**Background**
A cleaning operator looks after hospitals, stations and shopping centres. It needs an autonomous floor scrubber-dryer robot that washes and dries hard floors in one pass, at night and among people. It owns its machines and repairs them in its own workshop.

**Goals**
- Carry 55 litres of clean water and take up 55 litres of waste.
- Scrub a path at least 450 mm wide, with at least 200 N on the brushes, and leave no water behind in turns.
- Work 5 hours on a charge, refilling at its dock. Drive at up to 1.4 m/s.
- Climb 6 degree ramps between areas, with full tank.
- Pass through 900 mm aisles. Length at most 1,150 mm, height at most 1,200 mm, dry mass at most 220 kg.
- Stop before a hard blow when it touches something ahead or at a front corner at 0.3 m/s. Stop at stairs from full speed.
- Let staff change brushes and wiping blades without tools. A caught squeegee must not wreck the machine.

**Constraints**
- 300 machines a year.
- Parts and assembly at most €9,000 a machine; tooling at most €150,000 in all.
- Indoor use on wet floors with detergent; IEC 63327.
- The dock exists. It charges at 24 V and 30 A through two level contacts, 113 x 15 mm, one 45 mm above the other, centred 470 mm above the floor. Two signal contacts, 42 x 9 mm, lie 52 mm apart at the same centre height.
- The dock's filling nozzle, 30 mm across, enters the front on the centre line at 737 mm. Waste falls into a grating flush with the floor, on the centre line, about 700 mm behind the contacts.

# The design

**What ramps, water and stairs ask**

At the mass limit the robot weighs 220 + 55 = 275 kg. A 6 degree ramp pulls with 275 × 9.81 × sin 6° = 282 N, and 2 % rolling drag adds 54 N. Two 200 mm wheels at 20 N m rated give 2 × 20 / 0.1 = 400 N. At 134 rpm they run at 1.4 m/s. Their 25 N m spring brakes hold 500 N, so the robot also stands on the ramp without power.

**Two small brushes instead of one large one**

Drive wheels at the rear and one castor under the nose let the robot turn about its axle. The castor sweeps back to about 155 mm behind the front face, and the tyres begin at 475 mm. That leaves 320 mm for scrubbing. One 450 mm disc would add 130 mm of length, which takes the robot past the limit when its squeegee swings, and its torque would steer it. Two 255 mm discs side by side fit, and turn against each other.

They scrub 513 mm, with a 3 mm gap between their rims that the bristles must close by splaying.

**Water in the walls**

A separate clean tank above the waste tank needs 55 litres / (0.50 × 0.38 m) = 0.29 m more height, which takes the 1.0 m body past 1.2 m. Wrapped round the waste tank, it would need a second skin. So the body itself is the clean tank: one rotomoulded HDPE hull with 8 mm walls. Battery and waste tank stand in its central shaft.

At 300 a year, rotomoulding keeps the tool cheap for so large a piece. It asks for an even wall, rounded edges and draft, so the shaft widens by 1 degree a side. Lid, waste tank and console are made the same way. Panels need threads in walls that hold water, so 56 closed-end rivet nuts with seals sit in the hull. Each is a possible leak, and every hull is leak-tested.

**A steel spine under the plastic**

The base plate is 6.35 mm S235, with two rails of the same gauge located by tabs. If the loaded robot's whole 2,400 N sat midway between castor and axle, the bending moment would be 2,400 × 0.462 / 4 = 277 N m. The rails alone, 74 mm deep at their lowest place over the brushes, then see 24 MPa. All this steel is laser cut, bent where needed, welded and powder coated, with no dedicated tools.

Bought hub motors drive the wheels. A gearmotor with a chain would add a shaft, bearings and a guard in the spray. Each fixed axle is squeezed between two milled aluminium blocks, screwed to a 7.94 mm steel hanger.

**Pressing and lifting the brushes**

Vertical slides would stand in dirty water and could jam. Four links, 180 mm long, carry the deck on stainless pins in polymer bushes. They keep it level from 10 mm below its new height, for bristle wear, to 50 mm above, and shift it lengthwise by little more than 3 mm in all.

The deck weighs about 200 N, and a spring in the actuator's rod end adds 45 N. The 1,000 N actuator lifts it easily. Each brush carries 122 N; at a friction of 0.3 and a mean radius of 105 mm it needs 4 N m, and its gearmotor gives 9. Magnets hold the brush, and a sprung pin pushes it off.

**Keeping the squeegee on the floor**

The squeegee is wider than the brushes and swings 30 degrees each way, to follow in turns. Two springs centre it. A rigid lift would press the blades with the actuator's force, so the arm hangs on the actuator's pin in slots with 12 mm of free travel. Weight and suction press the blades, and trailing wheels limit their bend to 4 mm.

The beam is an extruded aluminium channel, rolled to a curve. Two star knobs clamp it in open slots, so it can pull out when caught. Air at 18 l/s through the 36 mm bore of the inlet pipe runs at 18 m/s and carries the water up.

**A bumper that cannot jam**

A bumper on close-fitting slides binds when hit at a corner. Here two 12 mm rods float 6 mm sideways in slotted acetal guides, and sprung cones centre them. Each switch conducts only while it sees its cone's disc, so 2 mm of movement or a cut lead stops the drives. The stroke is 25 mm.

**Covers without expensive tools**

Column, rear cover, wheel covers, bumper shell and camera hood are vacuum-formed ABS, with routed openings. The fascia is bent from sheet. Only the low lidar's cove and the filling funnel are injection moulded. Flap bezel and rear sensor pod are printed in PA12, which needs no tool.

A 3D lidar on the column, a low lidar, two cameras and five ultrasonic units look around. A sensor under the nose sees the floor 320 to 700 mm ahead of the castor.

**Power, leads and hoses**

Fan 150 W, brushes 230, drives 80, computer and sensors 85, and the rest 25 make 570 W. The bought 24 V, 120 Ah lithium iron phosphate battery holds 2,880 Wh. Key switch, stop button and bumper relay feed the contactor's coil in series.

The leads of the floor sensor and of four ultrasonic units meet in a junction box under the nose, and one trunk runs up to the computer. Lidars and cameras plug straight into it. Brush and lift leads have slack bows. The 38 mm suction hose hangs in a loop for lift and swing.

**Building and repairing it**

The welded chassis takes castor, deck, squeegee arm, wheels, bumper and squeegee. Battery and waste tank follow, and the hull is lowered over them. Then come fascia, column, electrics, rear cover, console and wheel covers.

Drivers, fuses and control board sit behind the rear cover. The battery is the slow job: lid, hinges, waste tank and stand come out first. I accept that for a low, short machine.

**Check against the brief**

- Water: met; 55 litres clean stand 630 mm above the floor, and the float switch stops the fan at 55 litres of waste.
- Scrubbed width: met, 513 mm; the 3 mm middle gap is to be tested.
- Brush force: about 245 N by estimate; to be weighed.
- Drying in turns: to be tested.
- Run time: 2,880 / 570 = 5.05 hours when new; to be tested. An aged battery will fall short. A 150 Ah battery gives 24 × 150 × 0.8 / 570 = 5.05 hours at 80 % capacity, if room for it is found and the measured draw is no higher than 570 W. At the full 1.4 l/min, the water lasts 39 minutes between refills.
- Speed: met, 1.4 m/s.
- Ramp: drive and brake torque met; grip on a wet ramp to be tested. Room under the squeegee at the ramp's foot: missed. The rear blade needs 39 mm there, and the lift gives 22 × 303 / 115 = 58 mm at its middle. If the spring in the rod end yields its full 8 mm under the weight, only 37 mm are left. If the raised squeegee hangs tilted by its free 3 degrees, one end keeps only about 15 mm where 27 is needed, and with the spring yielded too only 15 − 8 × 180 / 115 = about 2 mm, so the rubber may drag. So the lift needs a longer stroke, to be worked out together with the swung suction elbow's room under the tail, and a stop that levels the raised squeegee. To be tested.
- Aisle: met, 814 mm over the blade tips.
- Length, height, dry mass: met as drawn, 1,012 mm (about 1,110 with the squeegee raised and fully swung), 1,043 mm and 190 kg. The bumper's longer stroke takes at least 20 of the 40 mm left with the squeegee swung, so the length holds only up to a stroke of 25 + 40 = 65 mm.
- Touch stop at 0.3 m/s: missed. The brakes slow 245 kg at 500 / 245 = 2.0 m/s², which takes 22 of the 23 mm left and allows no time for switch and brakes. Approaching at 0.2 m/s takes 10 mm. The bumper needs a stroke of at least 45 mm: switch, a 50 ms delay and braking take 2 + 15 + 22 = 39 mm on a floor that grips, and more in the brushes' suds, by what grip tests there show. It then reaches at least 20 mm further forward; the dock is fixed, so its room below the contacts must be measured first. Hits at a front corner, where the bumper yaws, are to be tested with the longer stroke too.
- Stairs: missed as drawn. On a floor that grips, braking from 1.4 m/s takes 0.48 m, plus 0.07 m for a 50 ms delay, inside the sensor's far limit of 0.70 m; to be tested. That leaves only 0.15 m for sliding. The tyres run in the brushes' suds and may slide, so the sensor must look further ahead, as far as the longest measured slide, and over the longer bumper, which would touch the lower edge of its view.
- Brushes and blades without tools: met; a knob pushes each brush off its magnets, and the blades drop out with their clamp once the squeegee's two star knobs are off. Squeegee breakaway: to be tested.
- Dock: contact, filling and drain positions met, at 470 mm and 737 mm height and 705 mm behind the contact faces. Even as drawn, the bumper stands 30 mm ahead of those faces, so whether it fits under the dock's contacts stays open until that room is measured.
- Wet floors with detergent: not shown. Hub motors, gearmotors, lift actuators, water pump, water valve and floor sensor have no protection class specified yet; it must be set to suit the spray. ABS, bare aluminium and coated steel are to be tried in the detergents used.
- IEC 63327: to be tested.
- Cost and tooling: not costed. Rotomoulding, vacuum forming, laser-cut steel and bought drives serve both, but parts, assembly and tools must be priced against €9,000 a machine and €150,000 in all before release.

The model below has none of these five changes yet. Bumper, floor sensor and squeegee lift must be changed and tested, and the protection classes set, before release; the larger battery can follow, provided a new 120 Ah one lasts the 5 hours.

design.py (build123d, millimetres) builds the pieces and their assembly, and ends with product, the parts list, where each made piece names the folder of its shop programs. Its other words: bodies: what moves as one, the first standing still; joins: how the copies of a body hold; joints: a tree, each at 0 in the pose drawn; stops: copies that meet at the end of a range; loops: pins that close a linkage; rolls: how it runs on the floor; springs: their two ends; cables: drawn only; order: each copy with the way it comes from, and how far; show: about six seconds of the product at work; along: threaded on before the wire is fixed; carries: the load of its use; yearly: how many are made in a year; spec: the ratings, loads, sizes and flows of such a product; drives: what moves each axis. Part 1 of 6:

FILE: design.py
"""Autonomous scrubber-dryer. x runs rearward from the fascia, y to the robot's right, z up from the floor."""
from functools import cache
from math import atan2, cos, degrees, radians, sin, sqrt, tan

from build123d import *


X, Y, Z = Vector(1, 0, 0), Vector(0, 1, 0), Vector(0, 0, 1)
SIDES = (-1, 1)  # left, right
CUT, KEEP = Mode.SUBTRACT, Mode.INTERSECT
FAR = 1200

# Sheet gauges
THIN, LIGHT, MEDIUM, STOUT, PLATE, HEAVY, THICK = 1.52, 1.9, 2.66, 3.42, 4.76, 6.35, 7.94

# Tank body
WALL, EDGE_R = 8, 16
FLANK, FACE_HALF, SHOULDER_HALF, TOP_HALF = 271, 235, 248, 216
TAIL, BEVEL, CHAMFER_BEVEL = 900, 102, 126
FOOT, CHIN, SILL, WAIST, KNEE, SHOULDER, SEAM, TOP = 136, 223, 230, 710, 765, 877, 933, 978
NOSE_FOOT_X, TAIL_FOOT_X, TAIL_KNEE, TAIL_LEAN = 48, 824, 754, 30
NOTCH_X, NOTCH_LEAN = (224, 748), 35
SHAFT_X, SHAFT_HALF, CORE_DRAFT = (230, 742), 197, 1  # at the seam; the shaft widens downward, and the bays outward
FRONT_BAY_X, FRONT_BAY_HALF = 135, 122
REAR_BAY_X, REAR_BAY_HALF, BRIDGE_Z = 800, 172, 560
DECK_BAY_X, DECK_BAY_HALF, DECK_BAY_Z = (242, 372), 224, 345
NOSE_BAY_X, NOSE_BAY_HALF = (96, 290), 208
ARCH_X, LEG_X, LEG_Z = (300, 742), 150, 172
MARK_X, MARK_Z, MARK_SIZE, MARK_DEPTH = 868, (370, 460, 550), (22, 4), 0.6
GAUGE_X, GAUGE_Y, GAUGE_TOP, GAUGE_FOOT, ELBOW_OUT = 890, -230, 690, (-203, 156), 15
DRAIN_X, DRAIN_Y, DRAIN_TOP, HOSE_D = 848, 250, 744, 38
FILL_HOLE, OVERFLOW_Z, FRONT_PLUG, REAR_PLUG = 48, 670, (165, 162), (795, 203)

# Side panels and trims; they lie on the flank, not in a recess
PANEL = [(116, 699), (783, 699), (783, 301), (732, 245), (146, 245), (116, 300)]
PANEL_HOLES = [(130, 681), (448, 681), (765, 681), (292, 485), (606, 485), (158, 266), (448, 266), (722, 266)]
TRIM = [(132, 9), (776, 9), (699, 160), (266, 160)]  # x, and up the leaning flank
TRIM_PEGS, PEG_FOOT = [(190, 34), (460, 34), (730, 34), (300, 136), (660, 136)], 0.8

# Lid
LID_WALL, LID_GAP, LID_R, LID_END = 3, 3, 8, 769
RIDGE_X, RIDGE_HALF, RIDGE_Z, RIDGE_R = (230, 724), 118, 997, 6
PULL_X, PULL_Z, PULL_STEPS, PULL_R = 485, 957, [(104, 22, 7), (92, 14, 22)], 1.5  # each step: width, height, depth
HINGE_X, HINGE_OUT, HINGE_DROP, LID_OPENS = (370, 680), 8, 78, 100  # inside the shaft, under the right seam
HINGE_SHAFT, HINGE_FLATS, HINGE_BOLTS, HINGE_FLANGE = 8, 6, 40, 3
NECK_SPAN, NECK_FOOT, NECK_BOLTS = (87, 101), (50, 26), (64, 88)  # inward from the hinge's axis
RELIEF_R = 87.5  # about the hinges' axis, where the lid's underside swings over the rim
BUFFER_Y, BUFFER_HOLE = -213, 6

# Fascia and column
SKIN, FORM_PLAY = 3, 0.1  # the free side of a formed sheet gets this play
FASCIA_HALF, FASCIA_TOP_HALF, FASCIA_Z = 220, 203, (227, 951)
FASCIA_SCREW_Y, FASCIA_SCREW_Z, SLOPE_SCREWS = 194, (270, 413, 556, 699), [(194, 783), (186, 904), (180, 930)]  # the middle pair stands 4 further out, for a flat seat beside the bay
BAR_Y, BAR_Z, BAR_SIZE = 150, 851, (134, 20)
SONAR_Y, SONAR_Z, SONAR_SIZE = 148, 250, (45, 22)
COLUMN_HALF, COLUMN_FACE_HALF, COLUMN_Z, COLUMN_DEPTH = 116, 102, 185, 22
COLUMN_KNEE, COLUMN_BROW, HEAD_TILT, COLUMN_TOP, COLUMN_END = 780, (30, 931), 10, 948, 180
LIDAR_BACK, LIDAR_D, LIDAR_H, LIDAR_PCD = 61, 89, 93, 64
HOOD_HALF, HOOD_SKIN, HOOD_Z, HOOD_SIZE, HOOD_RISE, HOOD_R = 74, 2, 866, (138, 92), 24, 6
FLAP_Z, FLAP_SIZE, FLAP_SET, FLAP_T = 737, (164, 68), 15, 2
FUNNEL_FALL, FUNNEL_THROAT, SPOUT_DROP, SPOUT_L, SPOUT_BORE = 12, 60, 10.5, 138, (33, 31)
DOCK_Z, DOCK_SIZE, POWER_CONTACT, POWER_PITCH, SIGNAL_CONTACT, SIGNAL_PITCH = 470, (130, 70), (113, 15), 45, (42, 9), 52
NICHE_Z, NICHE_SIZE, NICHE_CORNER, NICHE_BEVEL, NICHE_DEPTH = 330, (190, 86), 14, 6, 128
NICHE_WALL, NICHE_R, DRAFT, SCANNER_X, SCANNER_SIZE = 2.5, 2, 1.1, 82, (86, 68)

# Rear cover and console
COVER_HALF, COVER_Z, COVER_SCREW_Y, COVER_SCREW_Z = 212, (208, 754), 192, (245, 388, 531, 674)
RIB_HALF, RIB_TOP, RIB_RISE = 93, 680, 6
RECESS_Z, RECESS_SIZE, RECESS_DEPTH = 305, (144, 124), 36
ISOLATOR_Y, SOCKET_Y, ISOLATOR_Z = -27, 33, 316
LAMP_Y, LAMP_Z, LAMP_SIZE, REAR_SONAR_SIZE = 145, 255, (56, 23), (86, 18)
CONSOLE = [(165, 0, 60), (262, 22, 14), (290, 60, 20), (265, 210, 24)]  # right half: across, up the slope, radius
GRIP, GRIP_R, GRIP_LEAN = [(180, 48), (254, 74), (240, 185), (176, 185)], 12, 22
CONSOLE_H, CONSOLE_WALL, CONSOLE_R = 37, 4, 10
HORN_H, HORN_SWEEP, HORN_UNDER, GRIP_UNDER = 54, (165, 245), [(222, 200, 0), (262, 200, 14), (285, 40, 0)], 25
GRIP_WELLS, WELL_R, WELL_DEPTH = [(167, 181), (178, 50)], (8, 5), 7
SCREEN_AT, SCREEN_SIZE, SCREEN_HOLE, SCREEN_BOLTS = (-15, 105), (245, 166), (231, 152), (200, 120)
BUTTON_Y, STOP_V, KEY_V, START_V, BUTTON_HOLE, BUTTON_KEY = 129, 153, 89, 53, 22, (0, 10.6)  # IEC 60947-5-1 hole, with its key notch
CONSOLE_FIX_Y, CONSOLE_FIX_V, CONSOLE_DROP = 206, (106, 164), 3
BASE_T, BASE_TOP, GASKET_W, GASKET_T, GASKET_FREE = MEDIUM, 226, 24, 2, 3

# Bumper
BUMPER_X, BUMPER_HALF, BUMPER_R, BUMPER_Z = (-33, 115), 282, 95, (42, 88, 132)
BUMPER_BROW, BUMPER_RIDGE = (5, 170, 45), 11  # the ramp's top: x, half width, radius; the flat inside it
SCOOP_Z, SCOOP_RIM, SCOOP_SHELF, SCOOP_END, SCOOP_CREASE = 86, 22, 20, 92, (0, 168, 128)
BUMPER_SCREW_Y, BUMPER_SCREW_X, BUMPER_SCREW_Z, BUMPER_LIP = 141, 89, 62, (2, 9)
BUMPER_TRAVEL, GUIDE_L, GUIDE_H, GUIDE_SPAN, GUIDE_SLOT, GUIDE_BOLTS = 25, 30, 36, (-47, 26), (24, 12.4), [(19, -11), (-40, 11)]
CONE_D, CONE_L, FLAG_D, FLAG_T, PROX_OFFSET, PROX_GAP = 30, 8, 56, 3, 25, 2

# Wheels
AXLE_X, WHEEL_R, WHEEL_Y = 575, 100, (200, 256)
WHEEL_COVER_Y, WHEEL_COVER_Z, WHEEL_COVER_HALF, WHEEL_COVER_SCREW = (264, 278), (96, 229), (98, 143), (120, 208)
WHEEL_COVER_X, WHEEL_SONAR = 578, (80, 200)
CASTOR_X, CASTOR_R, CASTOR_TRAIL, CASTOR_TOP, CASTOR_BOLTS = 88, 37.5, 25, 108, (80, 60)

# Chassis
DECK_TOP = SILL - HEAVY
RAIL_Y, NOSE_X, NOSE_HALF, RAIL_TABS, TAB_L = 77, 30, 168, (160, 420, 690), 30
HANGER_HALF, HANGER_Y, HANGER_Z = 57, 194, 125
AXLE_D, AXLE_L, AXLE_FLATS, CLAMP_Y, CLAMP_SIZE, CLAMP_BOLTS, DOWEL_D = 25, 72, 20, 164, (66, 56, 24.7), (46, 34), 5
BODY_BOLTS = [(185, 45), (425, 232), (700, 232)]
PIN_D, PIN_BORE, BUSH_D, BUSH_L, BUSH_FLANGE, PLAY = 12, 12.03, 14, 12, 1, 0.2
WELD_PLAY, BEND_PLAY, TAB_PLAY = 1.2, 0.6, 0.6  # at each end of what lies between or across plates that are welded, bent, or set by tabs
TUBE_D, TUBE_BORE, SEAT_L, BOSS_L = 22.225, 12.7, 13, 48  # 7/8 inch drawn tube
CLIP_GROOVE, CLIP_T = 9, 1.1
CHEEK_Y, POST_REACH, POST_Z = 58, 85, 375
SPRING_LEG, SPRING_Z = (684, 163), (68, 72)
BRIDGE_WING, BULKHEAD_X, BULKHEAD_Z = (118, 176), 461, (45, 150)
HARNESS_POST, HARNESS_TOP = (805, 161), 384

# Brush deck
BRUSH_X, BRUSH_Y, BRUSH_R, BRISTLE_Z, BRUSH_TOP = 300, 129, 127.5, 38, 52
DECK_Z, GEARBOX_TOP, MOTOR_Y, MOTOR_D, MOTOR_TOP = 80, 125, 165, 100, 265
SHROUD_Z, SHROUD_PCD, GEARBOX_PCD, HUB_PCD, SHAFT_D, KEY = 56, 200, 68, 80, 20, 6
LINK_L, LINK_W, LINK_Z, LINK_RISE = 180, 30, (119, 160), 24
DECK_LIFT, DECK_WEAR = 50, 10  # up for travel, and down as the bristles wear
LINK_X = BRUSH_X + sqrt(LINK_L**2 - LINK_RISE**2)
LINK_Y = CHEEK_Y + STOUT + WELD_PLAY + BUSH_FLANGE
PLUNGER_SPOTS, PLUNGER_KNOB_Z, PLUNGER_GAP, PLUNGER_TRAVEL = [(352, -225), (270, 225)], 107, 2, 11
NOZZLE_X, TOWER_BOLTS = 228, (46, 64)
SKIRT_Y, SKIRT_X, SKIRT_WING, SKIRT_T = 266, (230, 388), (442, 200), 3
SKIRT_SCREW_X, SKIRT_SCREW_Z, SKIRT_RIVET_X, SKIRT_RIVET_Z = (259, 370), 74, (272, 312, 352), 44
SKIRT_KNOBS = [(270, -246), (374, -246), (306, 246), (374, 246)]
SKIRT_PIN, SKIRT_PIN_D, SKIRT_PIN_L = (334, 248), 8, 24

# Squeegee
ARC_X, BEAM_R, BEAM_ANGLE, BEAM_Z, BEAM_WALL, BEAM_TOP = 201, (696, 750), 30, (15, 52), 3, 6
BLADE_T, BLADE_SQUEEZE, BLADE_NOTCH, NOTCH_ANGLES = (3, 4), 0.4, (8, 11), range(-28, 29, 8)
CAP_L, CAP_R, BLADE_TIP = 22, 16, (41, 38)  # beyond the channel's end: the cap, and both blades
PEG_D, PEG_ANGLES = 5, range(-25, 26, 10)
BEAM_MID = sum(BEAM_R) / 2
ROLLER_Y, ROLLER_D, ROLLER_H, BEAM_KNOB_Y, PORT_D, PORT_WALL, PORT_BORE = 346, 91, 20, 125, 38.1, 2.1, 34
TRAIL_X, TRAIL_Y, TRAIL_R, TRAIL_W = 952, 213, 25, 22
TRAIL_BORE, TRAIL_SET, FORK_H = 6.4, 4, 26  # the wheels are set this far up or down in slots
BLADE_PRESS, DUCT_H = 4, 17  # at work the blades bend this far, until the trailing wheels land; the air runs under DUCT_H
ARM_PIVOT, ARM_FLOOR, ARM_STROKE, ARM_FLOAT = (645, 150), 62, (-3, 22), 12
SWING_X, SWING, STOP_R, SPRING_PIN = 760, 30, 30, (872, 146)
ROLL_X, ROLL, TAIL_HALF = 884, 3, 30  # the back of the roll lug, how far the squeegee rolls each way, and the tail that stops it

# Battery, recovery tank and plumbing
BATTERY_X, BATTERY_HALF, BATTERY_H, BATTERY_BOLTS = (390, 660), 135, 215, [(430, 148), (590, 148)]
STAND_X, STAND_NOSE, STAND_HALF, STAND_Z, STAND_FOOT_Y, STAND_BOLT_X = (398, 732), 250, 164, 495, 177, (450, 680)
TANK_X, TANK_HALF, TANK_TOP, TANK_WALL, TANK_R, TANK_STEP = (238, 736), 190, 915, WALL, 16, (335, 84, 820)
GROOVE_R, GROOVE_DEPTH, GROOVE_TOP, GROOVE_PITCH, END_GROOVE_Y = 40, 18, 750, 125, (85, 0)
TANK_MOUTH, MOUTH_Y, MOUTH_R, SEAL_H, TANK_COVER, COVER_BOLTS = (452, 190), -50, 30, 8, (480, 260), (360, 236)
TANK_BOLTS, FLOAT_SWITCH, FULL_Z = [(340, 135), (480, 60), (620, 60)], (285, 120), 845
FAN_AT, INLET_AT, DRAIN_AT, FITTING_D, PIPE_D, PIPE_WALL, PIPE_TOP = (316, -45), (686, -100), (686, 108), 52, 40, 2, 872
FAN_PCD, FAN_MOUNT_L, FAN_STUD, FAN_SEAT, FAN_GASKET, EXHAUST_D, SPIGOT_L, SOCKET_L, BASKET_Z = 164, 15, 20, 5, (104, 74, 17), 34, 48, 10, 812
OUTLET_AT, OVERFLOW_AT, LEVEL_AT, PUMP_AT, VALVE_AT = (185, -150), (185, 104), (185, 0), (172, 148), (146, -146)
MUFFLER_AT, DOSER_AT, DOME_X, JUNCTION_X = (771, 112), (770, -124), 62, 156

# Mast and electrics
MAST_X, MAST_HALF, MAST_TOP, MAST_BOLTS = (26, 104), 106, (790, 830), [(68, 96), (96, 96)]
COMPUTER_Z, ROUTER_Z, IMU_Z = 610, 590, 404
TRAY_X, TRAY_HALF, TRAY_Z, TRAY_BOLTS = 814, (130, 158), (400, 745), [(146, 590), (146, 725)]
BOARD_SIZE, BOARD_R, BOARD_T, BOARD_HOLES, BOARD_AT, STANDOFF = (110, 150), 3, 1.6, (100, 140), (-64, 662), 8
WHEEL_DRIVER_AT, BRUSH_DRIVER_AT, CONVERTER_AT, CONTACTOR_AT, FUSE_AT = (64, 660), (64, 490), (-64, 538), (-90, 448), (-25, 448)


# ---------------------------------------------------------------- features
def at(point, axis=Z, across=None):
    """A place whose z points along axis, and whose x along across."""
    return Location(Plane(Vector(point), x_dir=across, z_dir=axis))


def polar(r, angle):
    return r * cos(radians(angle)), r * sin(radians(angle))


def both(half):
    """The whole outline from its half at positive first coordinates."""
    return half + [(-u, *rest) for u, *rest in reversed(half)]


def corners(w, h):
    return [(a * w / 2, b * h / 2) for a in SIDES for b in SIDES]


def outline(points, r=0):
    """A polygon with corners of radius r; a third number is that corner's own radius."""
    with BuildSketch() as sketch:
        Polygon(*[p[:2] for p in points], align=None)
        for p in points:
            if radius := p[2] if len(p) > 2 else r:
                fillet(sketch.vertices().sort_by_distance((*p[:2], 0))[0], radius)
    face = sketch.sketch.face()
    return face if face.normal_at().Z > 0 else -face


def oblong(w, h, r=0):
    """A rectangle with corners of radius r, or with round ends if r is None."""
    with BuildSketch() as sketch:
        if r is None:
            SlotOverall(max(w, h), min(w, h), rotation=90 * (h > w))
        elif r:
            RectangleRounded(w, h, r)
        else:
            Rectangle(w, h)
    return sketch.sketch.face()


def folded(path, t, radius):
    """The section of a sheet that lies to the left of path, with bends of an inner radius, or of one for each."""
    points = [Vector(p) for p in path]
    ways = [(b - a).normalized() for a, b in zip(points, points[1:])]
    near, far = [(*path[0], 0)], [(*tuple(points[0] + Z.cross(ways[0]) * t)[:2], 0)]
    for p, a, b, r in zip(points[1:], ways, ways[1:], radius if isinstance(radius, list) else [radius] * len(path)):
        left, q = a.cross(b).Z > 0, p + Z.cross(a + b) * (t / (1 + a.dot(b)))
        near.append((p.X, p.Y, r + t * left))
        far.append((q.X, q.Y, r + t * (not left)))
    return outline(near + [(*path[-1], 0), (*tuple(points[-1] + Z.cross(ways[-1]) * t)[:2], 0)] + far[::-1])


def raised(face, span, place=Location(), mode=Mode.ADD, taper=0):
    """Extrudes a sketch between two heights of a place."""
    return extrude(place * Pos(0, 0, span[0]) * face, span[1] - span[0], dir=Plane(place).z_dir, taper=taper, mode=mode)


def across(face, y, mode=Mode.ADD):
    """Extrudes a side view (x, z) between two values of y."""
    return raised(face, (-y[1], -y[0]), Plane.XZ.location, mode)


def along(face, x, mode=Mode.ADD):
    """Extrudes an end view (y, z) between two values of x."""
    return raised(face, x, Plane.YZ.location, mode)


def block(*spans):
    """A box between three pairs of coordinates."""
    return Solid.make_box(*[abs(b - a) for a, b in spans], Plane(tuple(map(min, spans))))


def slab(x, y, z, r=0, mode=Mode.ADD):
    """Adds such a box, with all edges rounded by r."""
    box = block(x, y, z)
    return add(box.fillet(r, box.edges()) if r else box, mode=mode)


def boss(d, span, places=(Location(),), mode=Mode.ADD):
    """Cylinders between two heights of each place, or of each point (x, y)."""
    places = [p if isinstance(p, Location) else Pos(*p) for p in places]
    add([p * Pos(0, 0, min(span)) * Solid.make_cylinder(d / 2, abs(span[1] - span[0])) for p in places], mode=mode)


def bore(d, span, places=(Location(),)):
    boss(d, span, places, CUT)


def turned(profile, place=Location(), mode=Mode.ADD):
    """Revolves a half section of (radius, height) about the z of a place."""
    revolve(place * Plane.XZ.location * outline(profile), Axis(place), mode=mode)


def trim(point, normal, t=0):
    """Cuts off what lies beyond a plane, moved inward by t."""
    normal = Vector(normal).normalized()
    split(bisect_by=Plane(Vector(point) - normal * t, z_dir=normal), keep=Keep.BOTTOM)


def grown(core, r):
    """A solid grown by r all round, with round edges."""
    return core.solid().offset_3d(None, r, kind=Kind.ARC)


def hollow(core, r, t):
    """Cuts a pocket with edges of radius r; for the inside of a wall, t larger."""
    add(grown(core, r + t), mode=CUT)


def pocket(x, y, z, r, t):
    """The same for a pocket between pairs of coordinates."""
    slab(*[(min(span) - t, max(span) + t) for span in (x, y, z)], r + t, CUT)


def inset(face, by):
    return Face(face.outer_wire().offset_2d(-by, Kind.INTERSECTION))


def prism(face, span, place=Location()):
    return Solid.extrude(place * Pos(0, 0, span[0]) * face, Plane(place).z_dir * (span[1] - span[0]))


# ---------------------------------------------------------------- faces that carry things
def front(y, z, x=0):
    return at((x, y, z), -X, -Y)


def slope(y, z):
    return at((z - KNEE, y, z), Z - X, -Y)


def rear(y, z, x=TAIL):
    return at((x, y, z), X, Y)


def flank(side, x, z, y=FLANK):
    return at((x, side * y, z), Y * side, X * -side)


DESK = at((TAIL, 0, TAIL_KNEE), (cos(radians(TAIL_LEAN)), 0, sin(radians(TAIL_LEAN))), Y) * Pos(0, -CONSOLE_DROP)
BROW = at((0, 0, COLUMN_KNEE), (COLUMN_KNEE - COLUMN_BROW[1], 0, COLUMN_BROW[0]), -Y)
CROWN = Pos(COLUMN_BROW[0], 0, COLUMN_BROW[1]) * Rot(0, -HEAD_TILT, 0) * Pos(LIDAR_BACK, 0, 0)
HOOD = BROW * Pos(0, HOOD_Z - COLUMN_KNEE, 0)
FLANK_LEAN = degrees(atan2(FLANK - SHOULDER_HALF, SHOULDER - WAIST))
TOP_X = TOP - KNEE, TAIL - (TOP - TAIL_KNEE) * tan(radians(TAIL_LEAN))

PANEL_FIX = [flank(s, x, z) for s in SIDES for x, z in PANEL_HOLES]
FASCIA_FIX = [front(s * FASCIA_SCREW_Y, z) for s in SIDES for z in FASCIA_SCREW_Z] + [slope(s * y, z) for s in SIDES for y, z in SLOPE_SCREWS]
COVER_FIX = [rear(s * COVER_SCREW_Y, z) for s in SIDES for z in COVER_SCREW_Z]
CONSOLE_FIX = [DESK * Pos(s * CONSOLE_FIX_Y, v) for s in SIDES for v in CONSOLE_FIX_V]
BARS = [slope(s * BAR_Y, BAR_Z) * Rot(0, 0, 90) for s in SIDES]
FRONT_SONARS = [front(s * SONAR_Y, SONAR_Z) for s in SIDES]
LAMPS = [rear(s * LAMP_Y, LAMP_Z, TAIL + SKIN) for s in SIDES]


def up(x, y, z):
    return Pos(x, y, z)


def down(x, y, z):
    return at((x, y, z), -Z, X)


def pair(points):
    """Points (x, y) on the right, and their twins on the left."""
    return [(x, s * y) for s in SIDES for x, y in points]


def ring(pcd, count, start=0):
    return [polar(pcd / 2, start + 360 * k / count) for k in range(count)]


def on(places, points, z=0):
    return [place * Pos(*point, z) for place in places for point in points]


def lifted(places, z):
    return [place * Pos(0, 0, z) for place in places]


def flipped(places, z=0):
    return [place * Pos(0, 0, z) * Rot(180, 0, 0) for place in places]


def on_beam(y):
    return ARC_X + sqrt(BEAM_MID**2 - y * y), y


def ends(x, z, y):
    """Both ends of a cross pin, looking outward."""
    return [flank(s, x, z, y) for s in SIDES]


# Tank body and lid
BODY_FIX = [down(x, y, SILL) for x, y in pair(BODY_BOLTS)]
TRAY_FIX = [rear(y, z, REAR_BAY_X) for z, y in pair([(z, y) for y, z in TRAY_BOLTS])]
SHAFT_WALL = Pos(0, SHAFT_HALF, SEAM) * Rot(CORE_DRAFT, 0, 0)
HINGE_AXIS = SHAFT_WALL * Pos(0, -HINGE_OUT, -HINGE_DROP)
HINGES = [HINGE_AXIS * at((x + STOUT / 2 + s * (STOUT / 2 + 2 * PLAY), 0, 0), X * -s, Y) for s, x in zip(SIDES, HINGE_X)]
HINGE_HOLES = [at((HINGE_OUT, s * HINGE_BOLTS / 2, -12), -X, Y) for s in SIDES]
HINGE_FIX = [place * hole for place in HINGES for hole in HINGE_HOLES]
NECKS = [Pos(HINGE_AXIS.position + X * x) for x in HINGE_X]
BUFFERS = [down(x, BUFFER_Y, SEAM + LID_GAP) for x in HINGE_X]
NECK_FIX = [down(x + NECK_FOOT[1] - 9, HINGE_AXIS.position.Y - inward, SEAM + LID_GAP) for x in HINGE_X for inward in NECK_BOLTS]
TANK_MID = sum(TANK_X) / 2
PLATE_FIX = [down(TANK_MID + x, MOUTH_Y + y, SEAM + LID_GAP) for x, y in corners(*COVER_BOLTS)]
LID_FIX = NECK_FIX + PLATE_FIX
BODY_INSERTS = PANEL_FIX + lifted(FASCIA_FIX, -SKIN) + COVER_FIX + CONSOLE_FIX + TRAY_FIX + HINGE_FIX
TRIM_PEG_FIX = [Pos(0, s * FLANK, WAIST) * Rot(s * FLANK_LEAN, 0, 0) * flank(s, x, v, 0) for s in SIDES for x, v in TRIM_PEGS]
MARKS = [at((MARK_X, -FACE_HALF - (TAIL - MARK_X) * (FLANK - FACE_HALF) / BEVEL, z), (FLANK - FACE_HALF, -BEVEL, 0), (BEVEL, FLANK - FACE_HALF, 0)) for z in MARK_Z]
TAIL_CHAMFER = Vector(CHIN - FOOT, 0, TAIL_FOOT_X - TAIL).normalized()
GAUGE_ROOT = Vector(TAIL_FOOT_X + (GAUGE_FOOT[1] - FOOT) * (TAIL - TAIL_FOOT_X) / (CHIN - FOOT), *GAUGE_FOOT)
GAUGE_WAY = [GAUGE_ROOT + TAIL_CHAMFER * ELBOW_OUT]
GAUGE_WAY += [Vector(GAUGE_X, GAUGE_Y, GAUGE_WAY[0].Z - (GAUGE_X - GAUGE_WAY[0].X) * TAIL_CHAMFER.X / TAIL_CHAMFER.Z), Vector(GAUGE_X, GAUGE_Y, GAUGE_TOP)]
GAUGE_PORTS = [at(GAUGE_ROOT, TAIL_CHAMFER, (GAUGE_WAY[1] - GAUGE_WAY[0]).cross(TAIL_CHAMFER)), at(GAUGE_WAY[2] - X * ELBOW_OUT, X, -Y)]
DRAIN_PLUGS = [rear(s * FRONT_PLUG[0], FRONT_PLUG[1], NOSE_BAY_X[0]) for s in SIDES] + [down(*REAR_PLUG, FOOT)]
HOSE_CLIP = flank(1, DRAIN_X + 7, DRAIN_TOP - 50, DRAIN_Y - HOSE_D / 2 - 3)
FILL_PORT = front(0, FLAP_Z - SPOUT_DROP - (FRONT_BAY_X + WALL / 2 - FLAP_SET - FLAP_T) * tan(radians(FUNNEL_FALL)), FRONT_BAY_X)
OUTLET, OVERFLOW, LEVEL_PORT = (down(*spot, SILL) for spot in (OUTLET_AT, OVERFLOW_AT, LEVEL_AT))
SENSOR_D, BOSS_HOLE, BOSS_FLANGE, G_HALF = 16, 26, (32, 8), 20.96  # G1/2
INSERTS, RIVET_NUT_D = {5: (7, 10, 10), 8: (11, 14, 14)}, 8  # thread: diameters of shank and countersunk head, length of the thread
BODY_THREADS = [(BODY_INSERTS, 5), (BODY_FIX, 8)]
BODY_PORTS = [(TRIM_PEG_FIX + [HOSE_CLIP], 8), (GAUGE_PORTS + DRAIN_PLUGS, 12), ([LEVEL_PORT], SENSOR_D), ([OUTLET, OVERFLOW], BOSS_HOLE), ([FILL_PORT], FILL_HOLE)]
TRIMS = [Pos(0, s * FLANK, WAIST) * Rot(s * FLANK_LEAN, 0, 0) * Pos(0, s * PEG_FOOT + THIN * (s > 0), 0) for s in SIDES]
TOP_LEAN = (SHOULDER_HALF - TOP_HALF) / (TOP - SHOULDER)
PULL = flank(-1, PULL_X, PULL_Z, TOP_HALF + (TOP - PULL_Z) * TOP_LEAN)

# Console and rear cover
CONSOLE_SEAT = DESK * Pos(0, 0, GASKET_T)
CONSOLE_PLACE = CONSOLE_SEAT * Pos(0, 0, BASE_T)
CONSOLE_BACK = [down(u, v, 0) for u in (-140, 140) for v in (17, 186)]
SCREEN_FIX = [down(SCREEN_AT[0] + u, SCREEN_AT[1] + v, 0) for u, v in corners(*SCREEN_BOLTS)]
BUTTONS = [up(BUTTON_Y, v, CONSOLE_H) for v in (STOP_V, KEY_V, START_V)]
GRIP_BUTTONS = [at((s * (CONSOLE[1][0] + CONSOLE[2][0]) / 2, (CONSOLE[1][1] + CONSOLE[2][1]) / 2, 22), (s * (CONSOLE[2][1] - CONSOLE[1][1]), CONSOLE[1][0] - CONSOLE[2][0], 0), Z) for s in SIDES]
GRIP_LAMPS = [up(s * 251, 195, HORN_H) for s in SIDES]
RECESS_X = TAIL + SKIN - RECESS_DEPTH
ISOLATOR, SOCKET = rear(ISOLATOR_Y, ISOLATOR_Z, RECESS_X), rear(SOCKET_Y, ISOLATOR_Z, RECESS_X)
ISOLATOR_BOLTS, SOCKET_BOLTS, CHIN_RISE = corners(48, 48), corners(32, 32), 24
CHIN_POD = rear(0, COVER_Z[1] - 19, TAIL + SKIN)

# Column
NICHE, FLAP, DOCK = front(0, NICHE_Z), front(0, FLAP_Z), front(0, DOCK_Z)
FUNNEL = FLAP * Pos(0, -SPOUT_DROP, -FLAP_SET - FLAP_T) * Rot(-FUNNEL_FALL, 0, 0)
MAST_BACK = MAST_X[0] + LIGHT
NICHE_BOSSES, FLAP_BOSSES = corners(150, 102), corners(120, 76)
CONTACTS = [(0, s * POWER_PITCH / 2) for s in SIDES], [(s * SIGNAL_PITCH / 2, 0) for s in SIDES]
POWER_STUDS, SIGNAL_STUDS = [(-35, 0), (35, 0)], [(-10, 0), (10, 0)]
SCANNER = Pos(NICHE_BEVEL, 0, NICHE_Z - NICHE_SIZE[1] / 2 + NICHE_BEVEL) * Rot(0, -DRAFT, 0) * Pos(SCANNER_X - NICHE_BEVEL, 0, 0)
DOCK_BOLTS, CAMERA_BOLTS, CAMERA_HOLES, CAMERA_BACK = corners(144, 84), [(-76, 812), (76, 812)], [(-22.5, 0), (22.5, 0)], HOOD_SKIN + 20
LIDAR_BOLTS, BRACKET_BOLTS = ring(LIDAR_PCD, 4, 45), [(y, z) for y in (-45, 45) for z in (795, 818)]
DEPTH_CAMERA = HOOD * at((0, 2 + 17 * 0.6 - HOOD_SIZE[1] / 2, 0.6 * HOOD_RISE - 4), (0, -HOOD_RISE, 17), X) * Pos(0, 0, 4)
COLOUR_CAMERA = HOOD * Pos(0, 4, HOOD_RISE)
SLOTS = [(s * 61, 808) for s in SIDES]

# Chassis
WHEELS = ends(AXLE_X, WHEEL_R, WHEEL_Y[0])
WHEEL_COVERS = ends(WHEEL_COVER_X, 0, WHEEL_COVER_Y[0])
WHEEL_COVER_D = WHEEL_COVER_Y[1] - WHEEL_COVER_Y[0]
WHEEL_COVER_FIX = on(WHEEL_COVERS, [(s * WHEEL_COVER_SCREW[0], WHEEL_COVER_SCREW[1]) for s in SIDES])
WHEEL_SONARS = [place * Pos(s * WHEEL_SONAR[0], WHEEL_SONAR[1], WHEEL_COVER_D) for s, place in zip(SIDES, WHEEL_COVERS)]
CLAMPS = [place(AXLE_X, s * CLAMP_Y, WHEEL_R + way * (HANGER_Z - WHEEL_R)) for place, way in ((down, 1), (up, -1)) for s in SIDES]
CLAMP_FIX = flipped(on(CLAMPS[2:], corners(*CLAMP_BOLTS)))
DOWEL_HOLES = [(s * CLAMP_BOLTS[0] / 2, 0) for s in SIDES]
CASTOR = up(CASTOR_X, 0, CASTOR_TOP)
CASTOR_HOLES = corners(*CASTOR_BOLTS[::-1])
POSTS = [up(BRUSH_X, 0, 0), up(SWING_X, 0, 0) * Rot(0, 0, 180)]
PIVOTS = [(LINK_X, z + LINK_RISE) for z in LINK_Z] + [ARM_PIVOT]
TUBE_HALF = RAIL_Y - BUSH_FLANGE - WELD_PLAY
GUIDES = [at((NOSE_X, s * BUMPER_SCREW_Y, BUMPER_SCREW_Z), X, Y * s) for s in SIDES]
GUIDE_FIX = flipped(on(GUIDES, GUIDE_BOLTS), -PLATE)
PROXES = on(GUIDES, [(-PROX_OFFSET, 0)], GUIDE_L)
CARRIER_INSET, SHELL_INSET = 4.1, 0.31
BUMPER_FIX = [front(y, BUMPER_SCREW_Z, BUMPER_X[0] + SHELL_INSET) for y in (-BUMPER_SCREW_Y, BUMPER_SCREW_Y, 0)] + ends(BUMPER_SCREW_X, BUMPER_SCREW_Z, BUMPER_HALF - SHELL_INSET)
ROD_X = BUMPER_X[0] + CARRIER_INSET + MEDIUM
MAST_FIX = [down(x, y, DECK_TOP) for x, y in pair(MAST_BOLTS)]
STAND_FIX = [down(x, y, DECK_TOP) for x, y in pair([(x, STAND_FOOT_Y) for x in STAND_BOLT_X])]
BATTERY_FIX = [up(x, y, SILL) for x, y in pair(BATTERY_BOLTS)]

# Units that two M4 screws hold by their ears: the place, and the distance between the screws along its y
EAR_T = 3
UNITS = {"Water pump": (down(*PUMP_AT, DECK_TOP) * Rot(0, 0, 90), 70), "Water valve": (down(*VALVE_AT, DECK_TOP), 52), "Junction box": (down(JUNCTION_X, 0, DECK_TOP), 128),
         "Exhaust muffler": (down(*MUFFLER_AT, DECK_TOP) * Rot(0, 0, 90), 76), "Cliff sensor": (down(DOME_X, 0, DECK_TOP), 124), "Dosing pump": (up(*DOSER_AT, SILL), 60),
         "Computer": (rear(0, COMPUTER_Z, MAST_BACK), 136), "Inertial sensor": (rear(0, IMU_Z, MAST_BACK) * Rot(0, 0, 90), 56), "Router": (front(0, ROUTER_Z, MAST_X[0]) * Rot(0, 0, 90), 160),
         "Wheel driver": (rear(*WHEEL_DRIVER_AT, TRAY_X), 146), "Brush driver": (rear(*BRUSH_DRIVER_AT, TRAY_X), 146), "Converter": (rear(*CONVERTER_AT, TRAY_X) * Rot(0, 0, 90), 86),
         "Contactor": (rear(*CONTACTOR_AT, TRAY_X), 66), "Fuse block": (rear(*FUSE_AT, TRAY_X), 74)}
ON_CHASSIS, ON_MAST, ON_TRAY = list(UNITS)[:6], list(UNITS)[6:9], list(UNITS)[9:]


def ears(names):
    return [UNITS[name][0] * Pos(0, s * UNITS[name][1] / 2) for name in names for s in SIDES]


# Sockets on the units' faces, and the height of that face
SOCKETS = {"Junction box": ([(u, v) for v in range(-45, 46, 18) for u in (-7, 7)], 30), "Wheel driver": ([(u, v) for v in (-52, 52) for u in (-32, 0, 32)], 36),
           "Brush driver": ([(u, v) for v in (-52, 52) for u in (-32, 0, 32)], 36), "Converter": ([(0, -24), (0, 24)], 32), "Fuse block": ([(u, v) for u in (-18, 0, 18) for v in (-20, 20)], 30),
           "Contactor": ([(-13, 0), (13, 0), (0, 16)], 52)}
SOCKET_SIZE, SOCKET_H, COMPUTER_SIZE = (11, 12), 5, (150, 120, 62)
COMPUTER_SOCKETS = [at((u, -COMPUTER_SIZE[1] / 2, depth), -Y, X) for depth in (24, 48) for u in range(-48, 49, 32)]  # in its lower edge
PLUGS = {"supply": (-34, -63), "converter": (-12, -63), "contactor": (8, -63), "fan": (26, -63), "deck lift": (-47, -34), "squeegee lift": (-47, -4), "water": (-47, 34),
         "computer": (-26, 66), "console": (14, 66), "drivers": (48, 46), "bumper": (48, 20), "level": (48, -4), "lamps": (48, -34)}  # on the control board
BOARD = rear(*BOARD_AT, TRAY_X - LIGHT + STANDOFF)
BOARD_FIX = on([BOARD], corners(*BOARD_HOLES))

# Brush deck
DECK_FACE = DECK_Z + HEAVY
BRUSHES = [up(BRUSH_X, s * BRUSH_Y, 0) * Rot(0, 0, 90 - 90 * s) for s in SIDES]
GEARBOX_FIX = flipped(on(BRUSHES, ring(GEARBOX_PCD, 4, 45), DECK_Z))
SHROUDS = [up(BRUSH_X, s * BRUSH_Y, 0) for s in SIDES]
SHROUD_BORE, SHROUD_HOLES = 96, ring(SHROUD_PCD, 3, 0)
SHROUD_PORTS = [(x - BRUSH_X, y - s * BRUSH_Y) for s, (x, y) in zip(SIDES, PLUNGER_SPOTS)] + [(NOZZLE_X - BRUSH_X, 0)] + corners(TOWER_BOLTS[0], 2 * BRUSH_Y - TOWER_BOLTS[1])
SHROUD_FIX = flipped(on(SHROUDS, SHROUD_HOLES, DECK_Z))
PLUNGERS = [up(x, y, 0) for x, y in PLUNGER_SPOTS]
NOZZLES = [up(NOZZLE_X, s * BRUSH_Y, DECK_FACE) for s in SIDES]
TOWER_FIX = [up(BRUSH_X + x, y, DECK_FACE) for x, y in corners(*TOWER_BOLTS)]
SKIRT_KNOB_FIX, SKIRT_PINS = ([up(x, y, DECK_FACE) for x, y in spots] for spots in (SKIRT_KNOBS, pair([SKIRT_PIN])))
SKIRT_FIX = [flank(s, x, SKIRT_SCREW_Z, SKIRT_Y + MEDIUM) for s in SIDES for x in SKIRT_SCREW_X]
SKIRT_RIVETS = [flank(s, x, SKIRT_RIVET_Z, SKIRT_Y + MEDIUM) for s in SIDES for x in SKIRT_RIVET_X]
LINK_ANGLE = degrees(atan2(LINK_RISE, LINK_X - BRUSH_X))
LINKS = [Pos(BRUSH_X, s * LINK_Y + HEAVY * (s > 0), z) * Rot(0, -LINK_ANGLE, 0) * Rot(90, 0, 0) for z in LINK_Z for s in SIDES]

# Squeegee
PORT = up(ARC_X + BEAM_MID, 0, BEAM_Z[1])
ROLLERS = [up(*on_beam(s * ROLLER_Y), BEAM_Z[1]) for s in SIDES]
BEAM_KNOBS = [up(*on_beam(s * BEAM_KNOB_Y), BEAM_Z[1]) for s in SIDES]
TRAILS = [flank(s, TRAIL_X, TRAIL_R + BLADE_PRESS, TRAIL_Y) for s in SIDES]
FORKS = [up(TRAIL_X, s * TRAIL_Y, TRAIL_R + BLADE_PRESS) * Rot(90 - 90 * s, 0, 0) for s in SIDES]
FORK_HALF = TRAIL_W / 2 + 0.5
FORK_OUT = FORK_HALF + LIGHT
SWING_FACE = BEAM_Z[1] + PLATE
SWING_BOSS = up(SWING_X, 0, SWING_FACE + PLAY + BUSH_FLANGE)
ROLL_AXIS = at((ROLL_X, 0, SWING_FACE + TUBE_D / 2), -X, Y)
ROLL_BOSS = ROLL_AXIS * Pos(0, 0, PLATE + PLAY + BUSH_FLANGE)
SPRING_PINS = [up(x, y, SWING_FACE) for x, y in pair([SPRING_PIN])]
SPRING_ENDS = [(Vector(SPRING_LEG[0], s * SPRING_LEG[1], SPRING_Z[0]), Vector(SPRING_PIN[0], s * SPRING_PIN[1], SPRING_Z[1])) for s in SIDES]

# Recovery tank
TANK_FIX = [down(x, y, STAND_Z) for x, y in pair(TANK_BOLTS)]
FITTINGS = [up(*p, STAND_Z) for p in (INLET_AT, DRAIN_AT, FAN_AT)]
FAN_MOUNTS = on([up(*FAN_AT, STAND_Z - MEDIUM)], ring(FAN_PCD, 3))
FAN = up(*FAN_AT, STAND_Z - MEDIUM - FAN_MOUNT_L)
FAN_OUTLET, FAN_OUTLET_L = Rot(0, 0, 60) * at((0, 42, -21), X, Y), 78
MOUTH, FLOAT_PORT, FLOAT_HOLE = up(TANK_MID, MOUTH_Y, TANK_TOP), up(*FLOAT_SWITCH, TANK_TOP), 30
TANK_INSERTS = TANK_FIX + flipped(FAN_MOUNTS, MEDIUM)
PIPE_FOOT, BASKET_KNOB = STAND_Z - SOCKET_L, (-112, 0)

# Every cross pin: half the distance between its clips, and where its copies lie
CHEEK_OUT = CHEEK_Y + STOUT
RAIL_PINS = RAIL_Y + HEAVY + TAB_PLAY, PIVOTS
LINK_PINS = LINK_Y + HEAVY + WELD_PLAY, [(BRUSH_X, z) for z in LINK_Z]
EYE_PINS = CHEEK_OUT + BEND_PLAY, [(BRUSH_X, POST_Z), (SWING_X, POST_Z), (SWING_X, LINK_Z[1])]
EYES, EYE_W = [(BRUSH_X, POST_Z), (BRUSH_X, LINK_Z[1]), (SWING_X, POST_Z), (SWING_X, LINK_Z[1])], 20

# Self-clinching nuts give thin sheet a full thread; each stands on the face away from its screw
CLINCH = {4: (5.4, 7.9, 2), 5: (6.4, 8.7, 2), 6: (8.7, 11, 4)}  # thread: shank, body, height
BRACKET_SEATS = [rear(y, z, MAST_BACK) for y, z in BRACKET_BOLTS]
CAMERA_SEATS, DOCK_SEATS = [front(y, z, MAST_X[0]) for y, z in CAMERA_BOLTS], on([DOCK], DOCK_BOLTS, -MAST_X[0])
MAST_NUTS, TRAY_NUTS = flipped(ears(ON_MAST) + BRACKET_SEATS + CAMERA_SEATS + DOCK_SEATS, -LIGHT), flipped(ears(ON_TRAY), -LIGHT)
CARRIER_NUTS = flipped(BUMPER_FIX[2:], SHELL_INSET - CARRIER_INSET - MEDIUM)
SKIRT_NUTS, STAND_NUTS = flipped(SKIRT_FIX, -2 * MEDIUM), flipped(STAND_FIX, -HEAVY - MEDIUM)


# ---------------------------------------------------------------- tank body, lid and console
@cache
def hull_core(r):
    """The bevelled octagon of body and lid, r under size."""
    waist = (FLANK + SHOULDER_HALF) / 2, (WAIST + SHOULDER) / 2
    nose, tail = Vector(NOSE_FOOT_X, 0, FOOT - CHIN).normalized(), Vector(TAIL_FOOT_X - TAIL, 0, FOOT - CHIN).normalized()
    rise = FLANK - FACE_HALF
    with BuildPart() as p:
        side = [(0, CHIN), (0, KNEE), (TOP_X[0], TOP), (TOP_X[1], TOP), (TAIL, TAIL_KNEE), (TAIL, CHIN), (TAIL_FOOT_X, FOOT), (NOSE_FOOT_X, FOOT)]
        across(inset(outline(side), r), (r - FLANK, FLANK - r))
        trim((SKIN, 0, 0), -X, r)
        trim(slope(0, KNEE).position, Z - X, SKIN + r)
        bevels = [((0, FLANK, WAIST), (0, SHOULDER - WAIST, FLANK - SHOULDER_HALF)),
                  ((0, TOP_HALF, TOP), (0, TOP - SHOULDER, SHOULDER_HALF - TOP_HALF)),
                  ((0, FACE_HALF, FOOT), (0, SILL - FOOT, -rise)),
                  ((0, FACE_HALF, 0), (-rise, BEVEL, 0)), ((TAIL, FACE_HALF, 0), (rise, BEVEL, 0)),
                  ((0, FACE_HALF, CHIN), Y * CHAMFER_BEVEL + Y.cross(nose) * rise),
                  ((TAIL, FACE_HALF, CHIN), Y * CHAMFER_BEVEL - Y.cross(tail) * rise)]
        for knee, top, x, way in (((0, KNEE), TOP_X[0], 181, 1), ((TAIL, TAIL_KNEE), TOP_X[1], 754, -1)):
            corner = Vector(knee[0], FACE_HALF, knee[1])
            bevels.append((corner, (Vector(top, TOP_HALF, TOP) - corner).cross(Vector(x, *waist) - corner) * way))
        for point, normal in bevels:
            point, normal = Vector(point), Vector(normal)
            for s in SIDES:
                trim((point.X, s * point.Y, point.Z), (normal.X, s * normal.Y, normal.Z), r)
    return p.part


def notch(gap, r):
    """The side view of the lid's seat."""
    run, shift = 100 * tan(radians(NOTCH_LEAN)), gap * tan(radians(45 - NOTCH_LEAN / 2))
    x0, x1, z = NOTCH_X[0] + shift, NOTCH_X[1] - shift, SEAM + gap
    return outline([(x0, z, r), (x1, z, r), (x1 + run, z + 100), (x0 - run, z + 100)])


def fascia_upper(low):
    """The fascia's outline on the slope, from low (along the slope) upward."""
    return outline(both([(FASCIA_HALF, low), (FASCIA_HALF, 12), (FASCIA_TOP_HALF, (FASCIA_Z[1] - KNEE) * sqrt(2), 18)]))

def body_pockets():
    """What is taken out of the hull, each one wall over size, and the outside radius of its rim; a rim that crosses another has the smaller one."""
    side_view = lambda face, half=FAR: prism(face, (-half, half), Plane.XZ.location)
    bay = lambda x, half, z, r: grown(block((x[0] + r, x[1] - r), (r - half, half - r), (z[0] + r, z[1] - r)), r + WALL)
    toe, knee, heel = Vector(LEG_X - 60, FOOT - 26), Vector(LEG_X + 10, LEG_Z), [(ARCH_X[1] - 10, SILL, 10), (ARCH_X[1] + 25, FOOT - 26)]
    crown = toe + (knee - toe) * ((SILL - toe.Y) / (LEG_Z - toe.Y))
    arch = outline([(toe.X, toe.Y), (knee.X, knee.Y, 40), (ARCH_X[0] - 6, LEG_Z, 24), (ARCH_X[0] + 8, SILL, 12), *heel])
    right_arch = outline([(toe.X, toe.Y), (crown.X, SILL, 30), *heel])  # runs straight up to the sill, over the release knob
    over_size = lambda face: Face(face.outer_wire().offset_2d(WALL))
    tunnel = outline([(AXLE_X, 0), (FAR, 0), (FAR, FAR), (REAR_BAY_X + 12, FAR), (REAR_BAY_X + 12, BRIDGE_Z - 12, 26), (AXLE_X, BRIDGE_Z - 12)])
    draft = tan(radians(CORE_DRAFT))
    with BuildPart() as shaft:
        slab((0, FAR), (-FAR, FAR), (0, FAR))
        for s, x in zip(SIDES, SHAFT_X):
            trim((x, 0, SEAM), (s, 0, draft), 20)
            trim((0, s * SHAFT_HALF, SEAM), (0, s, draft), 20)
    with BuildPart() as front_bay:
        slab((-100, FRONT_BAY_X - 12), (-FAR, FAR), (0, FAR))
        for s in SIDES:
            trim((FRONT_BAY_X, s * FRONT_BAY_HALF, 0), (draft, s, 0), 12)
    with BuildPart() as rear_bay:
        across(tunnel, (-FAR, FAR))
        for s in SIDES:
            trim((TAIL, s * REAR_BAY_HALF, 0), (-draft, s, 0), 12)
    low, high = BAR_Z - 58, BAR_Z + 54
    lamps = outline([(low - KNEE + 12, low), (high - KNEE + 12, high), (high - KNEE + 12, high + 60), (low - KNEE + 12, high + 60)])
    return [(side_view(notch(-WALL, 20 + WALL)), 15),
            (side_view(over_size(arch)) + prism(over_size(right_arch), (-FAR, 40 - NOSE_BAY_HALF), Plane.XZ.location), 15),
            (grown(shaft.part, 20 + WALL), 14.5),  # for battery and recovery tank
            (grown(front_bay.part, 12 + WALL), 15),  # for the mast
            (grown(rear_bay.part, 12 + WALL), 14),  # for electrics and hoses
            (grown(block((DRAIN_X, FAR), (DRAIN_Y, FAR), (0, DRAIN_TOP - 12)), HOSE_D / 2 + 3 + WALL), 15),
            (grown(block((GAUGE_X - 11, FAR), (-FAR, GAUGE_Y + 9), (0, GAUGE_TOP + 14)), 4 + WALL), 15),
            (bay(DECK_BAY_X, DECK_BAY_HALF, (0, DECK_BAY_Z), 25), 14),  # for the brush motors
            (bay(NOSE_BAY_X, NOSE_BAY_HALF, (0, SILL), 12), 13.5),  # for the chassis
            (bay((-40, 14), SONAR_Y + 24, (SONAR_Z - 11, FAR), 8), 14),  # behind the sonars
            (grown(side_view(lamps, BAR_Y + 12), 6 + WALL), 13.5)]  # behind the light bars


@cache
def body_core():
    """The room for the clean water: 55 litres stand at z 630 over the outlet, 61 at the overflow."""
    with BuildPart() as p:
        add(grown(hull_core(EDGE_R), EDGE_R - WALL))
        for solid, rim in body_pockets():
            add(solid, mode=CUT)
            fillet(p.edges(Select.NEW), rim - WALL)
    return p.part


@cache
def body_form():
    with BuildPart() as p:
        add(grown(body_core(), WALL))
        for mark in MARKS:
            raised(oblong(*MARK_SIZE, None), (-MARK_DEPTH, 1), mark, CUT)
    return p.part


def lid_relief(t):
    return Solid.make_cylinder(RELIEF_R + t, FAR, Plane(HINGE_AXIS.position, z_dir=X))


@cache
def lid_form(t):
    rise = RIDGE_Z - TOP
    with BuildPart() as ridge:
        slab((RIDGE_X[0] - 4, TOP_X[1] - 14), (-200, 200), (TOP - 18, FAR))
        trim((RIDGE_X[0], 0, TOP), (-rise, 0, RIDGE_X[1] - RIDGE_X[0]), RIDGE_R)
        trim((RIDGE_X[1], 0, RIDGE_Z), (rise, 0, TOP_X[1] - 14 - RIDGE_X[1]), RIDGE_R)
        for s in SIDES:
            trim((0, s * RIDGE_HALF, TOP), (0, s, 0.35), RIDGE_R)
    with BuildPart() as p:
        add(grown(hull_core(LID_R), LID_R - t))
        add(grown(ridge.part, RIDGE_R - t))
        across(notch(LID_GAP + t, 20 - LID_GAP - t), (-FAR, FAR), KEEP)
        trim((LID_END, 0, 0), X, t)
        add(lid_relief(t), mode=CUT)
        for w, h, depth in PULL_STEPS:
            hollow(prism(oblong(w - 2 * PULL_R, h - 2 * PULL_R), (PULL_R - depth, 20), PULL), PULL_R, t)
    return p.part


@cache
def console_core():
    """The desk, whose horns sweep up to the two grips, CONSOLE_R under size."""
    r, lean = CONSOLE_R, tan(radians(GRIP_LEAN))
    end_view = outline(both([(320, 0), (320, HORN_H), (HORN_SWEEP[1], HORN_H, 30), (HORN_SWEEP[0], CONSOLE_H, 90)]))
    with BuildPart() as opening:
        raised(inset(outline([(0, 0), *GRIP[1:3], (0, GRIP[3][1])]), GRIP_R), (-20, 90))
        for a, b, tilt in ((GRIP[0], GRIP[1], 0), (GRIP[3], GRIP[0], lean)):
            trim((*a, r), Vector(b[1] - a[1], a[0] - b[0], 0).normalized() - Z * tilt, GRIP_R)
    with BuildPart() as half:
        raised(inset(outline(both(CONSOLE)), r), (0, HORN_H))
        across(inset(end_view, r), (-10, 240), KEEP)
        a, b, c = map(Vector, HORN_UNDER)
        trim(a, (b - a).cross(c - a), r)
        hollow(opening.part, GRIP_R, r)
        pocket((200, 400), (GRIP[1][1] - 10, GRIP[2][1] + 2), (-80, GRIP_UNDER), 18, r)
        trim((0, 0, 0), -X)
        mirror(about=Plane.YZ)
    return half.part


@cache
def console_form(t):
    mouth, floor = WELL_R
    with BuildPart() as p:
        add(grown(console_core(), CONSOLE_R - t))
        for s in SIDES:
            for u, v in GRIP_WELLS:
                turned([(0, WELL_DEPTH), (2 * mouth - floor + t, WELL_DEPTH), (floor + 0.7 * t, -WELL_DEPTH - t, 2 + t), (0, -WELL_DEPTH - t)], up(s * u, v, CONSOLE_H), CUT)
    return p.part


# ---------------------------------------------------------------- formed covers
@cache
def column_form(t):
    """The column's outside, or for t = SKIN the room inside it, running on past the trim line."""
    r, brow, chamfer = 6, Plane(BROW), COLUMN_HALF - COLUMN_FACE_HALF
    with BuildPart() as core:
        slab((r, 230), (-150, 150), (COLUMN_Z - 40, FAR))
        trim(brow.origin, brow.z_dir, r)
        trim(CROWN.position, Plane(CROWN).z_dir, r)
        trim((127, 0, COLUMN_TOP), (-0.025, 0, 1), r)
        trim((0, 0, COLUMN_Z + 6), (-1, 0, -1.6), r)
        for s in SIDES:
            trim((chamfer, s * (COLUMN_HALF - 2), 0), (-0.022, s, 0), r)
            trim((0, s * COLUMN_FACE_HALF, 0), (-1, s * 1.15, 0), r)
            trim(brow.origin + Y * s * COLUMN_FACE_HALF, brow.z_dir + Y * s * 1.15, r)
    return grown(core.part, r - t)


def column_trim(lift=0, end=COLUMN_END):
    """The side view of what is trimmed off the column's back."""
    knee = KNEE + COLUMN_DEPTH + 1
    x = COLUMN_DEPTH + lift
    return outline([(x, 100), (x, knee), (end, knee + end - x), (end, FAR), (400, FAR), (400, 100)])


def niche_outline(grow=0):
    w, h, c = NICHE_SIZE[0] / 2 + grow, NICHE_SIZE[1] / 2 + grow, NICHE_CORNER + 0.6 * grow
    return outline(both([(w - c, -h), (w, c - h), (w, h - c), (w - c, h)]), 8 + grow)


@cache
def cover_form(t):
    """All that lies ahead of the rear cover's outside, or of its inside."""
    face = TAIL + SKIN
    with BuildPart() as rib:
        slab((face - 12, face + RIB_RISE - t), (-150, 150), (100, 800))
        trim((face, 0, RIB_TOP), (1, 0, 0.3), t)
        for s in SIDES:
            trim((face, s * RIB_HALF, RIB_TOP), (1, s * 0.6, -0.005), t)
    with BuildPart() as recess:
        raised(oblong(RECESS_SIZE[0] - 22, RECESS_SIZE[1] - 22), (8 - RECESS_DEPTH, 30), rear(0, RECESS_Z, face), taper=-5)
    with BuildPart() as mouth:
        raised(oblong(RECESS_SIZE[0] - 26, RECESS_SIZE[1] - 26), (RIB_RISE - 3, 20), rear(0, RECESS_Z, face), taper=-45)
    with BuildPart() as sill:
        raised(oblong(RECESS_SIZE[0] - 6, 5), (RIB_RISE - 4.5, RIB_RISE - 2.5), rear(0, RECESS_Z - RECESS_SIZE[1] / 2 - 8, face), taper=45)
    with BuildPart() as p:
        slab((800, face - t), (-260, 260), (150, 800))
        add(rib.part)
        trim((face, 0, CHIN - 2), (CHIN - FOOT, 0, TAIL_FOOT_X - TAIL), t)
        hollow(recess.part, 8, t)
        hollow(mouth.part, 8, t)
        add(grown(sill.part, 5 - t))
    return p.part


def bumper_plan(x, half, r, z=0):
    return Pos(x + 200, 0, z) * oblong(400, 2 * half, r)


def bumper_band(by, z=0):
    return bumper_plan(BUMPER_X[0] + by, BUMPER_HALF - by, BUMPER_R - by, z)


@cache
def bumper_form(t):
    """The bumper's outside, or the room inside it: a band with a lip, a grooved ramp, and a scooped shelf at each corner."""
    (low, band, top), (brow_x, brow_half, brow_r) = BUMPER_Z, BUMPER_BROW
    shoulder, draft, wall = band - 5 - 0.3 * t, 1.5, 50
    brow = lambda sunk: bumper_plan(brow_x + 0.5 * t, brow_half - 0.2 * t, brow_r - 0.3 * t, top - sunk - t)
    with BuildPart() as lip:
        raised(bumper_band(t - BUMPER_LIP[0]), (low - 16, low + BUMPER_LIP[1] - t * tan(radians(22.5))), taper=draft)
        chamfer(lip.faces().sort_by(Axis.Z)[-1].edges(), BUMPER_LIP[0])
        for s in SIDES:
            trim((BUMPER_SCREW_X + 2, s * BUMPER_HALF, low), (0.4, s, 0.04), t)
    with BuildPart() as bank:
        foot = SCOOP_RIM + SCOOP_SHELF + 0.3 * t
        loft([bumper_plan(BUMPER_X[0] + SCOOP_RIM + 4 + 0.5 * t, BUMPER_HALF - foot, BUMPER_R - SCOOP_RIM - 4, SCOOP_Z - 1 - t), brow(8)], ruled=True)
    with BuildPart() as scoop:
        raised(bumper_band(SCOOP_RIM - t * tan(radians(45 - wall / 2))), (SCOOP_Z - t, top + 5), taper=-wall)
        trim((SCOOP_END, 0, SCOOP_Z), (1, 0, -0.4), -t)
        trim(SCOOP_CREASE, (0.12, -1, -1), -t)
        add(bank.part, mode=CUT)
        ends = [max(scoop.faces().filter_by(GeomType.PLANE), key=lambda face: face.normal_at().dot(way)) for way in (X, -Y)]
        fillet([edge for face in ends for edge in face.edges() if edge.center().Z < top - 8], 2 + t)
    with BuildPart() as p:
        raised(bumper_band(t - 0.5), (low - 16, shoulder), taper=draft)
        loft([bumper_band(t - 0.5 + (shoulder - low + 16) * tan(radians(draft)), shoulder), bumper_band(4 + 0.7 * t, band - 0.8 * t), brow(0)], ruled=True)
        add(lip.part)
        trim((BUMPER_X[1] + 15, 0, low), (1, 0, 0.04), t)
        add([scoop.part, scoop.part.mirror(Plane.XZ)], mode=CUT)
        foot, head = Vector(BUMPER_X[0] + 4, 0, band), Vector(brow_x, 0, top)
        face = at((foot + head) / 2, (head - foot).cross(Y), -Y)
        for y, turn, length in ((-91, -27, 40), (0, 180, 76), (91, 27, 40)):
            hollow(prism(oblong(6, length, None), (1.2, 8), face * Pos(y, 0) * Rot(0, 0, turn)), 3, t)
    return p.part


@cache
def wheel_cover_form(t):
    """z is outward from the rim, y is up from the floor."""
    depth, r = WHEEL_COVER_Y[1] - WHEEL_COVER_Y[0], 4
    half = list(zip(WHEEL_COVER_HALF, WHEEL_COVER_Z))
    with BuildPart() as core:
        raised(Face(outline(both(half), 8).outer_wire().offset_2d(-r + 0.5)), (-12, depth - r), taper=2)
    with BuildPart() as dish:
        raised(outline(both([(76, 126), (92, 168)])), (depth - 5, depth + 4), taper=-45)
    with BuildPart() as p:
        add(grown(core.part, r - t))
        hollow(dish.part, 2, t)
    return p.part


def insert_holes(places, thread, wall):
    """Countersunk holes for the sealed rivet nuts"""
    r, head = (d / 2 for d in INSERTS[thread][:2])
    with BuildPart(mode=Mode.PRIVATE) as hole:
        turned([(0, 0.5), (head + 0.5, 0.5), (r, r - head), (r, -wall - 1), (0, -wall - 1)])
    add([place * hole.part for place in places], mode=CUT)


def make_tank_body():
    with BuildPart() as p:
        add(body_form())
        add(body_core(), mode=CUT)
        for places, d in BODY_PORTS:
            bore(d, (-WALL - 1, 0.5), places)
        for places, thread in BODY_THREADS:
            insert_holes(places, thread, WALL)
    return p.part


def make_lid():
    with BuildPart() as p:
        add(lid_form(0))
        add(lid_form(LID_WALL), mode=CUT)
        bore(RIVET_NUT_D, (-LID_WALL - 1, 1), LID_FIX)
        bore(BUFFER_HOLE, (-LID_WALL - 1, 1), BUFFERS)
    return p.part
